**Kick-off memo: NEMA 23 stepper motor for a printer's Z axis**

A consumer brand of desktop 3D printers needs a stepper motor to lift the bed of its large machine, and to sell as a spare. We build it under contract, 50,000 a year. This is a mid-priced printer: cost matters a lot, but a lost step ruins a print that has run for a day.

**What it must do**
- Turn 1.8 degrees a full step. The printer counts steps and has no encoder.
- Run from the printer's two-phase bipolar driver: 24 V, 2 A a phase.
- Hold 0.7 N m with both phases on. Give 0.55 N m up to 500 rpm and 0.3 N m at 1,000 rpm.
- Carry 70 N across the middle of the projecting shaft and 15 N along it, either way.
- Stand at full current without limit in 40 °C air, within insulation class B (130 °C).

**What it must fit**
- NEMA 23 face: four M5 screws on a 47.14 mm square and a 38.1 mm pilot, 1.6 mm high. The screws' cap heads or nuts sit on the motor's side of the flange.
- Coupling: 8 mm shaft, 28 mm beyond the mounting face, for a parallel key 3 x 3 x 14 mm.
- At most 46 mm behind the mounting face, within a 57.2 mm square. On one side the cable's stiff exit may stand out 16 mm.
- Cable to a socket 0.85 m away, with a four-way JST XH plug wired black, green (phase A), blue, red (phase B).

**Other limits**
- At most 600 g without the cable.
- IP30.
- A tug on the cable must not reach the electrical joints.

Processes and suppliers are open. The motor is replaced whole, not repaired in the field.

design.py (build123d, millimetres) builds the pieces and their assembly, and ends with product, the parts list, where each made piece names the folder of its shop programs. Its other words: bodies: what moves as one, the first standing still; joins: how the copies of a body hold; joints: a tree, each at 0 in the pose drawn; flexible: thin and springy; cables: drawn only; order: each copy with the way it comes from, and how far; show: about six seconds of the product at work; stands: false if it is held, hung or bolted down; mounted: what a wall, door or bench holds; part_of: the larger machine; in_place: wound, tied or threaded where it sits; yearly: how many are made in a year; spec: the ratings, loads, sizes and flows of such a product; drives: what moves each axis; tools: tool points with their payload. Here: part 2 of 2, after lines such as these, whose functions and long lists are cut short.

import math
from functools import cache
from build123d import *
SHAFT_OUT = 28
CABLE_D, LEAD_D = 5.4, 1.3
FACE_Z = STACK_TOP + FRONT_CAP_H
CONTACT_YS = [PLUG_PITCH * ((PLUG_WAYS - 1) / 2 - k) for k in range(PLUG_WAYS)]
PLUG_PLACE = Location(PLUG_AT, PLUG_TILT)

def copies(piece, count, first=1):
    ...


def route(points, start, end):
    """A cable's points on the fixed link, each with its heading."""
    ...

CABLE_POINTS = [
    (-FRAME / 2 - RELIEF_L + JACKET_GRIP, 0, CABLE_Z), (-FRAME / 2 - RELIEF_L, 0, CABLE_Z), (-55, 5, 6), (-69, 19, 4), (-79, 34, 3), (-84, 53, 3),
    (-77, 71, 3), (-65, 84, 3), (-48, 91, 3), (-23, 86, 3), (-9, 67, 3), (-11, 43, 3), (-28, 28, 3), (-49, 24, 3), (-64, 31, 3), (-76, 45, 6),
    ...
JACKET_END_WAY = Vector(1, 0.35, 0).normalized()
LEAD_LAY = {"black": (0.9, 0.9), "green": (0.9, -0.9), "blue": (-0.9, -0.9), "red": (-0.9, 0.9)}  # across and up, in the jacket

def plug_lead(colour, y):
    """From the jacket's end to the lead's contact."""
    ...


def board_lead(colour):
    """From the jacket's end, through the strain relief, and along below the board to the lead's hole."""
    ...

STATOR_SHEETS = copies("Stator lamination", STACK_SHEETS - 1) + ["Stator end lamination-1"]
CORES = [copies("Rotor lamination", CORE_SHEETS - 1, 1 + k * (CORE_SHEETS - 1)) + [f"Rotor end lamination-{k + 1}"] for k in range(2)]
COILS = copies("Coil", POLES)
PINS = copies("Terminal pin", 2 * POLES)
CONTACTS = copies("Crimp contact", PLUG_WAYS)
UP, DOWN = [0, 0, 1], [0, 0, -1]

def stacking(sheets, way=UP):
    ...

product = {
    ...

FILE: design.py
    # Supply: the printer's chopper driver, 24 V, 2 A a phase, through the XH plug (3 A) and four cores of 22 AWG.
    # Phase A: black and green, coils 1, 3, 5 and 7 in series on the junction board, 0.9 ohm.
    # Phase B: red and blue, coils 2, 4, 6 and 8 likewise. The motor has no brake, encoder, sensor or stop circuit of its own.
    # The four cores run unbroken through the jacket, from their crimps to their solder joints in the board; only their ends are drawn
    "cables": [
        {"d": CABLE_D, "finish": "black rubber", "through": route(CABLE_POINTS, (-1, 0, 0), JACKET_END_WAY)},
        *[{"d": LEAD_D, "finish": f"{colour} plastic", "through": plug_lead(colour, y)} for colour, y in zip(LEAD_LAY, CONTACT_YS)],
        *[{"d": LEAD_D, "finish": f"{colour} plastic", "through": board_lead(colour)} for colour in LEAD_LAY],
    ],
    "order": [
        {"group": "plug", "steps": [
            {"put": ["Plug housing-1"]},
            {"put": CONTACTS, "from": list((PLUG_PLACE * Location((-1, 0, 0))).position - PLUG_PLACE.position), "travel": 10}]},
        # Relief and plug come on the cable. Its cores are soldered into the loose board, trimmed to 1 mm and inspected
        {"group": "cable set", "steps": [
            {"put": ["Junction board-1"]},
            {"put": ["Strain relief-1"], "from": [-1, 0, 0], "travel": 10},
            {"put": ["@plug"], "from": UP, "travel": 20}]},
        {"group": "wound stator", "steps": [
            *stacking(STATOR_SHEETS),
            # The stack is painted, then its bore is honed to size in one pass, and washed
            {"put": ["Slot liner-1"], "from": DOWN, "travel": 15},
            {"put": ["Slot liner-2"], "from": UP, "travel": 15},
            {"put": PINS, "from": DOWN, "travel": 6},
            # The needle wraps the start pin, winds the pole and ties off on the finish pin; a solder dip strips and joins the wraps
            {"put": COILS, "in_place": "wound"},
            # The posts lead the board onto the pins, which are soldered on its open side
            {"put": ["@cable set"], "from": DOWN, "travel": 10}]},
        {"group": "rear core", "steps": stacking(CORES[0], DOWN)},
        {"group": "front core", "steps": stacking(CORES[1])},
        {"group": "rotor", "steps": [
            {"put": ["Shaft-1"]},
            # Each core is pressed up to the collar; the rear one stays on the anvil's pins while the ram's pins bring the front one
            {"put": ["@rear core"], "from": DOWN, "travel": 20},
            {"put": ["Magnet-1"], "from": UP, "travel": 52},
            {"put": ["@front core"], "from": UP, "travel": 50},
            # The rotor is resin-coated, then ground to size and chamfered as it turns on its journals; it runs out by 0.01 at most
            {"put": ["Spacer-1"], "from": DOWN, "travel": 12},
            {"put": ["Bearing inner ring-1", "Bearing outer ring-1"], "from": DOWN, "travel": 10},
            {"put": ["Spacer-2"], "from": UP, "travel": 42},
            {"put": ["Bearing inner ring-2", "Bearing outer ring-2"], "from": UP, "travel": 40}]},
        {"put": ["Rear cap-1"]},
        {"put": ["Insulating film-1"], "from": UP, "travel": 12},
        {"put": ["Wave washer-1"], "from": UP, "travel": 12},
        # The shim is picked from the stack's measured height and the rotor's length, gauged over its outer rings under preload
        {"put": ["Shim-1"], "from": UP, "travel": 12},
        {"put": ["@wound stator"], "from": UP, "travel": 15},
        # The rotor, not yet magnetised, is lowered on a mandrel that stands up through the rear cap and enters the shaft's centre hole
        {"put": ["@rotor"], "from": UP, "travel": 40},
        {"put": ["Front cap-1"], "from": UP, "travel": 42},
        {"put": copies("Tie screw", 4), "from": UP, "travel": 40},
    ],
    "show": [
        *[{"move": {"shaft": 90 * k}, "seconds": 0.5} for k in range(1, 5)],
        {"move": {"shaft": 1080}, "seconds": 2, "steady": True},
        {"move": {"shaft": 0}, "seconds": 2.5},
    ],
    "stands": False,
    "mounted": ["Front cap-1"],
    "spec": {
        "grams": 520,
        "volts": 24, "watts": 7, "ip": 30,
        "mates": [["Front cap-1", "NEMA 23"]],
        "loads": [{"on": "Shaft-1", "newtons": 70, "way": [1, 0, 0], "at": [0, 0, FACE_Z + SHAFT_OUT / 2]},
                  {"on": "Shaft-1", "newtons": 15, "way": DOWN, "at": [0, 0, FACE_Z + SHAFT_OUT]},
                  {"joint": "shaft", "newton_metres": 0.7}],
    },
}
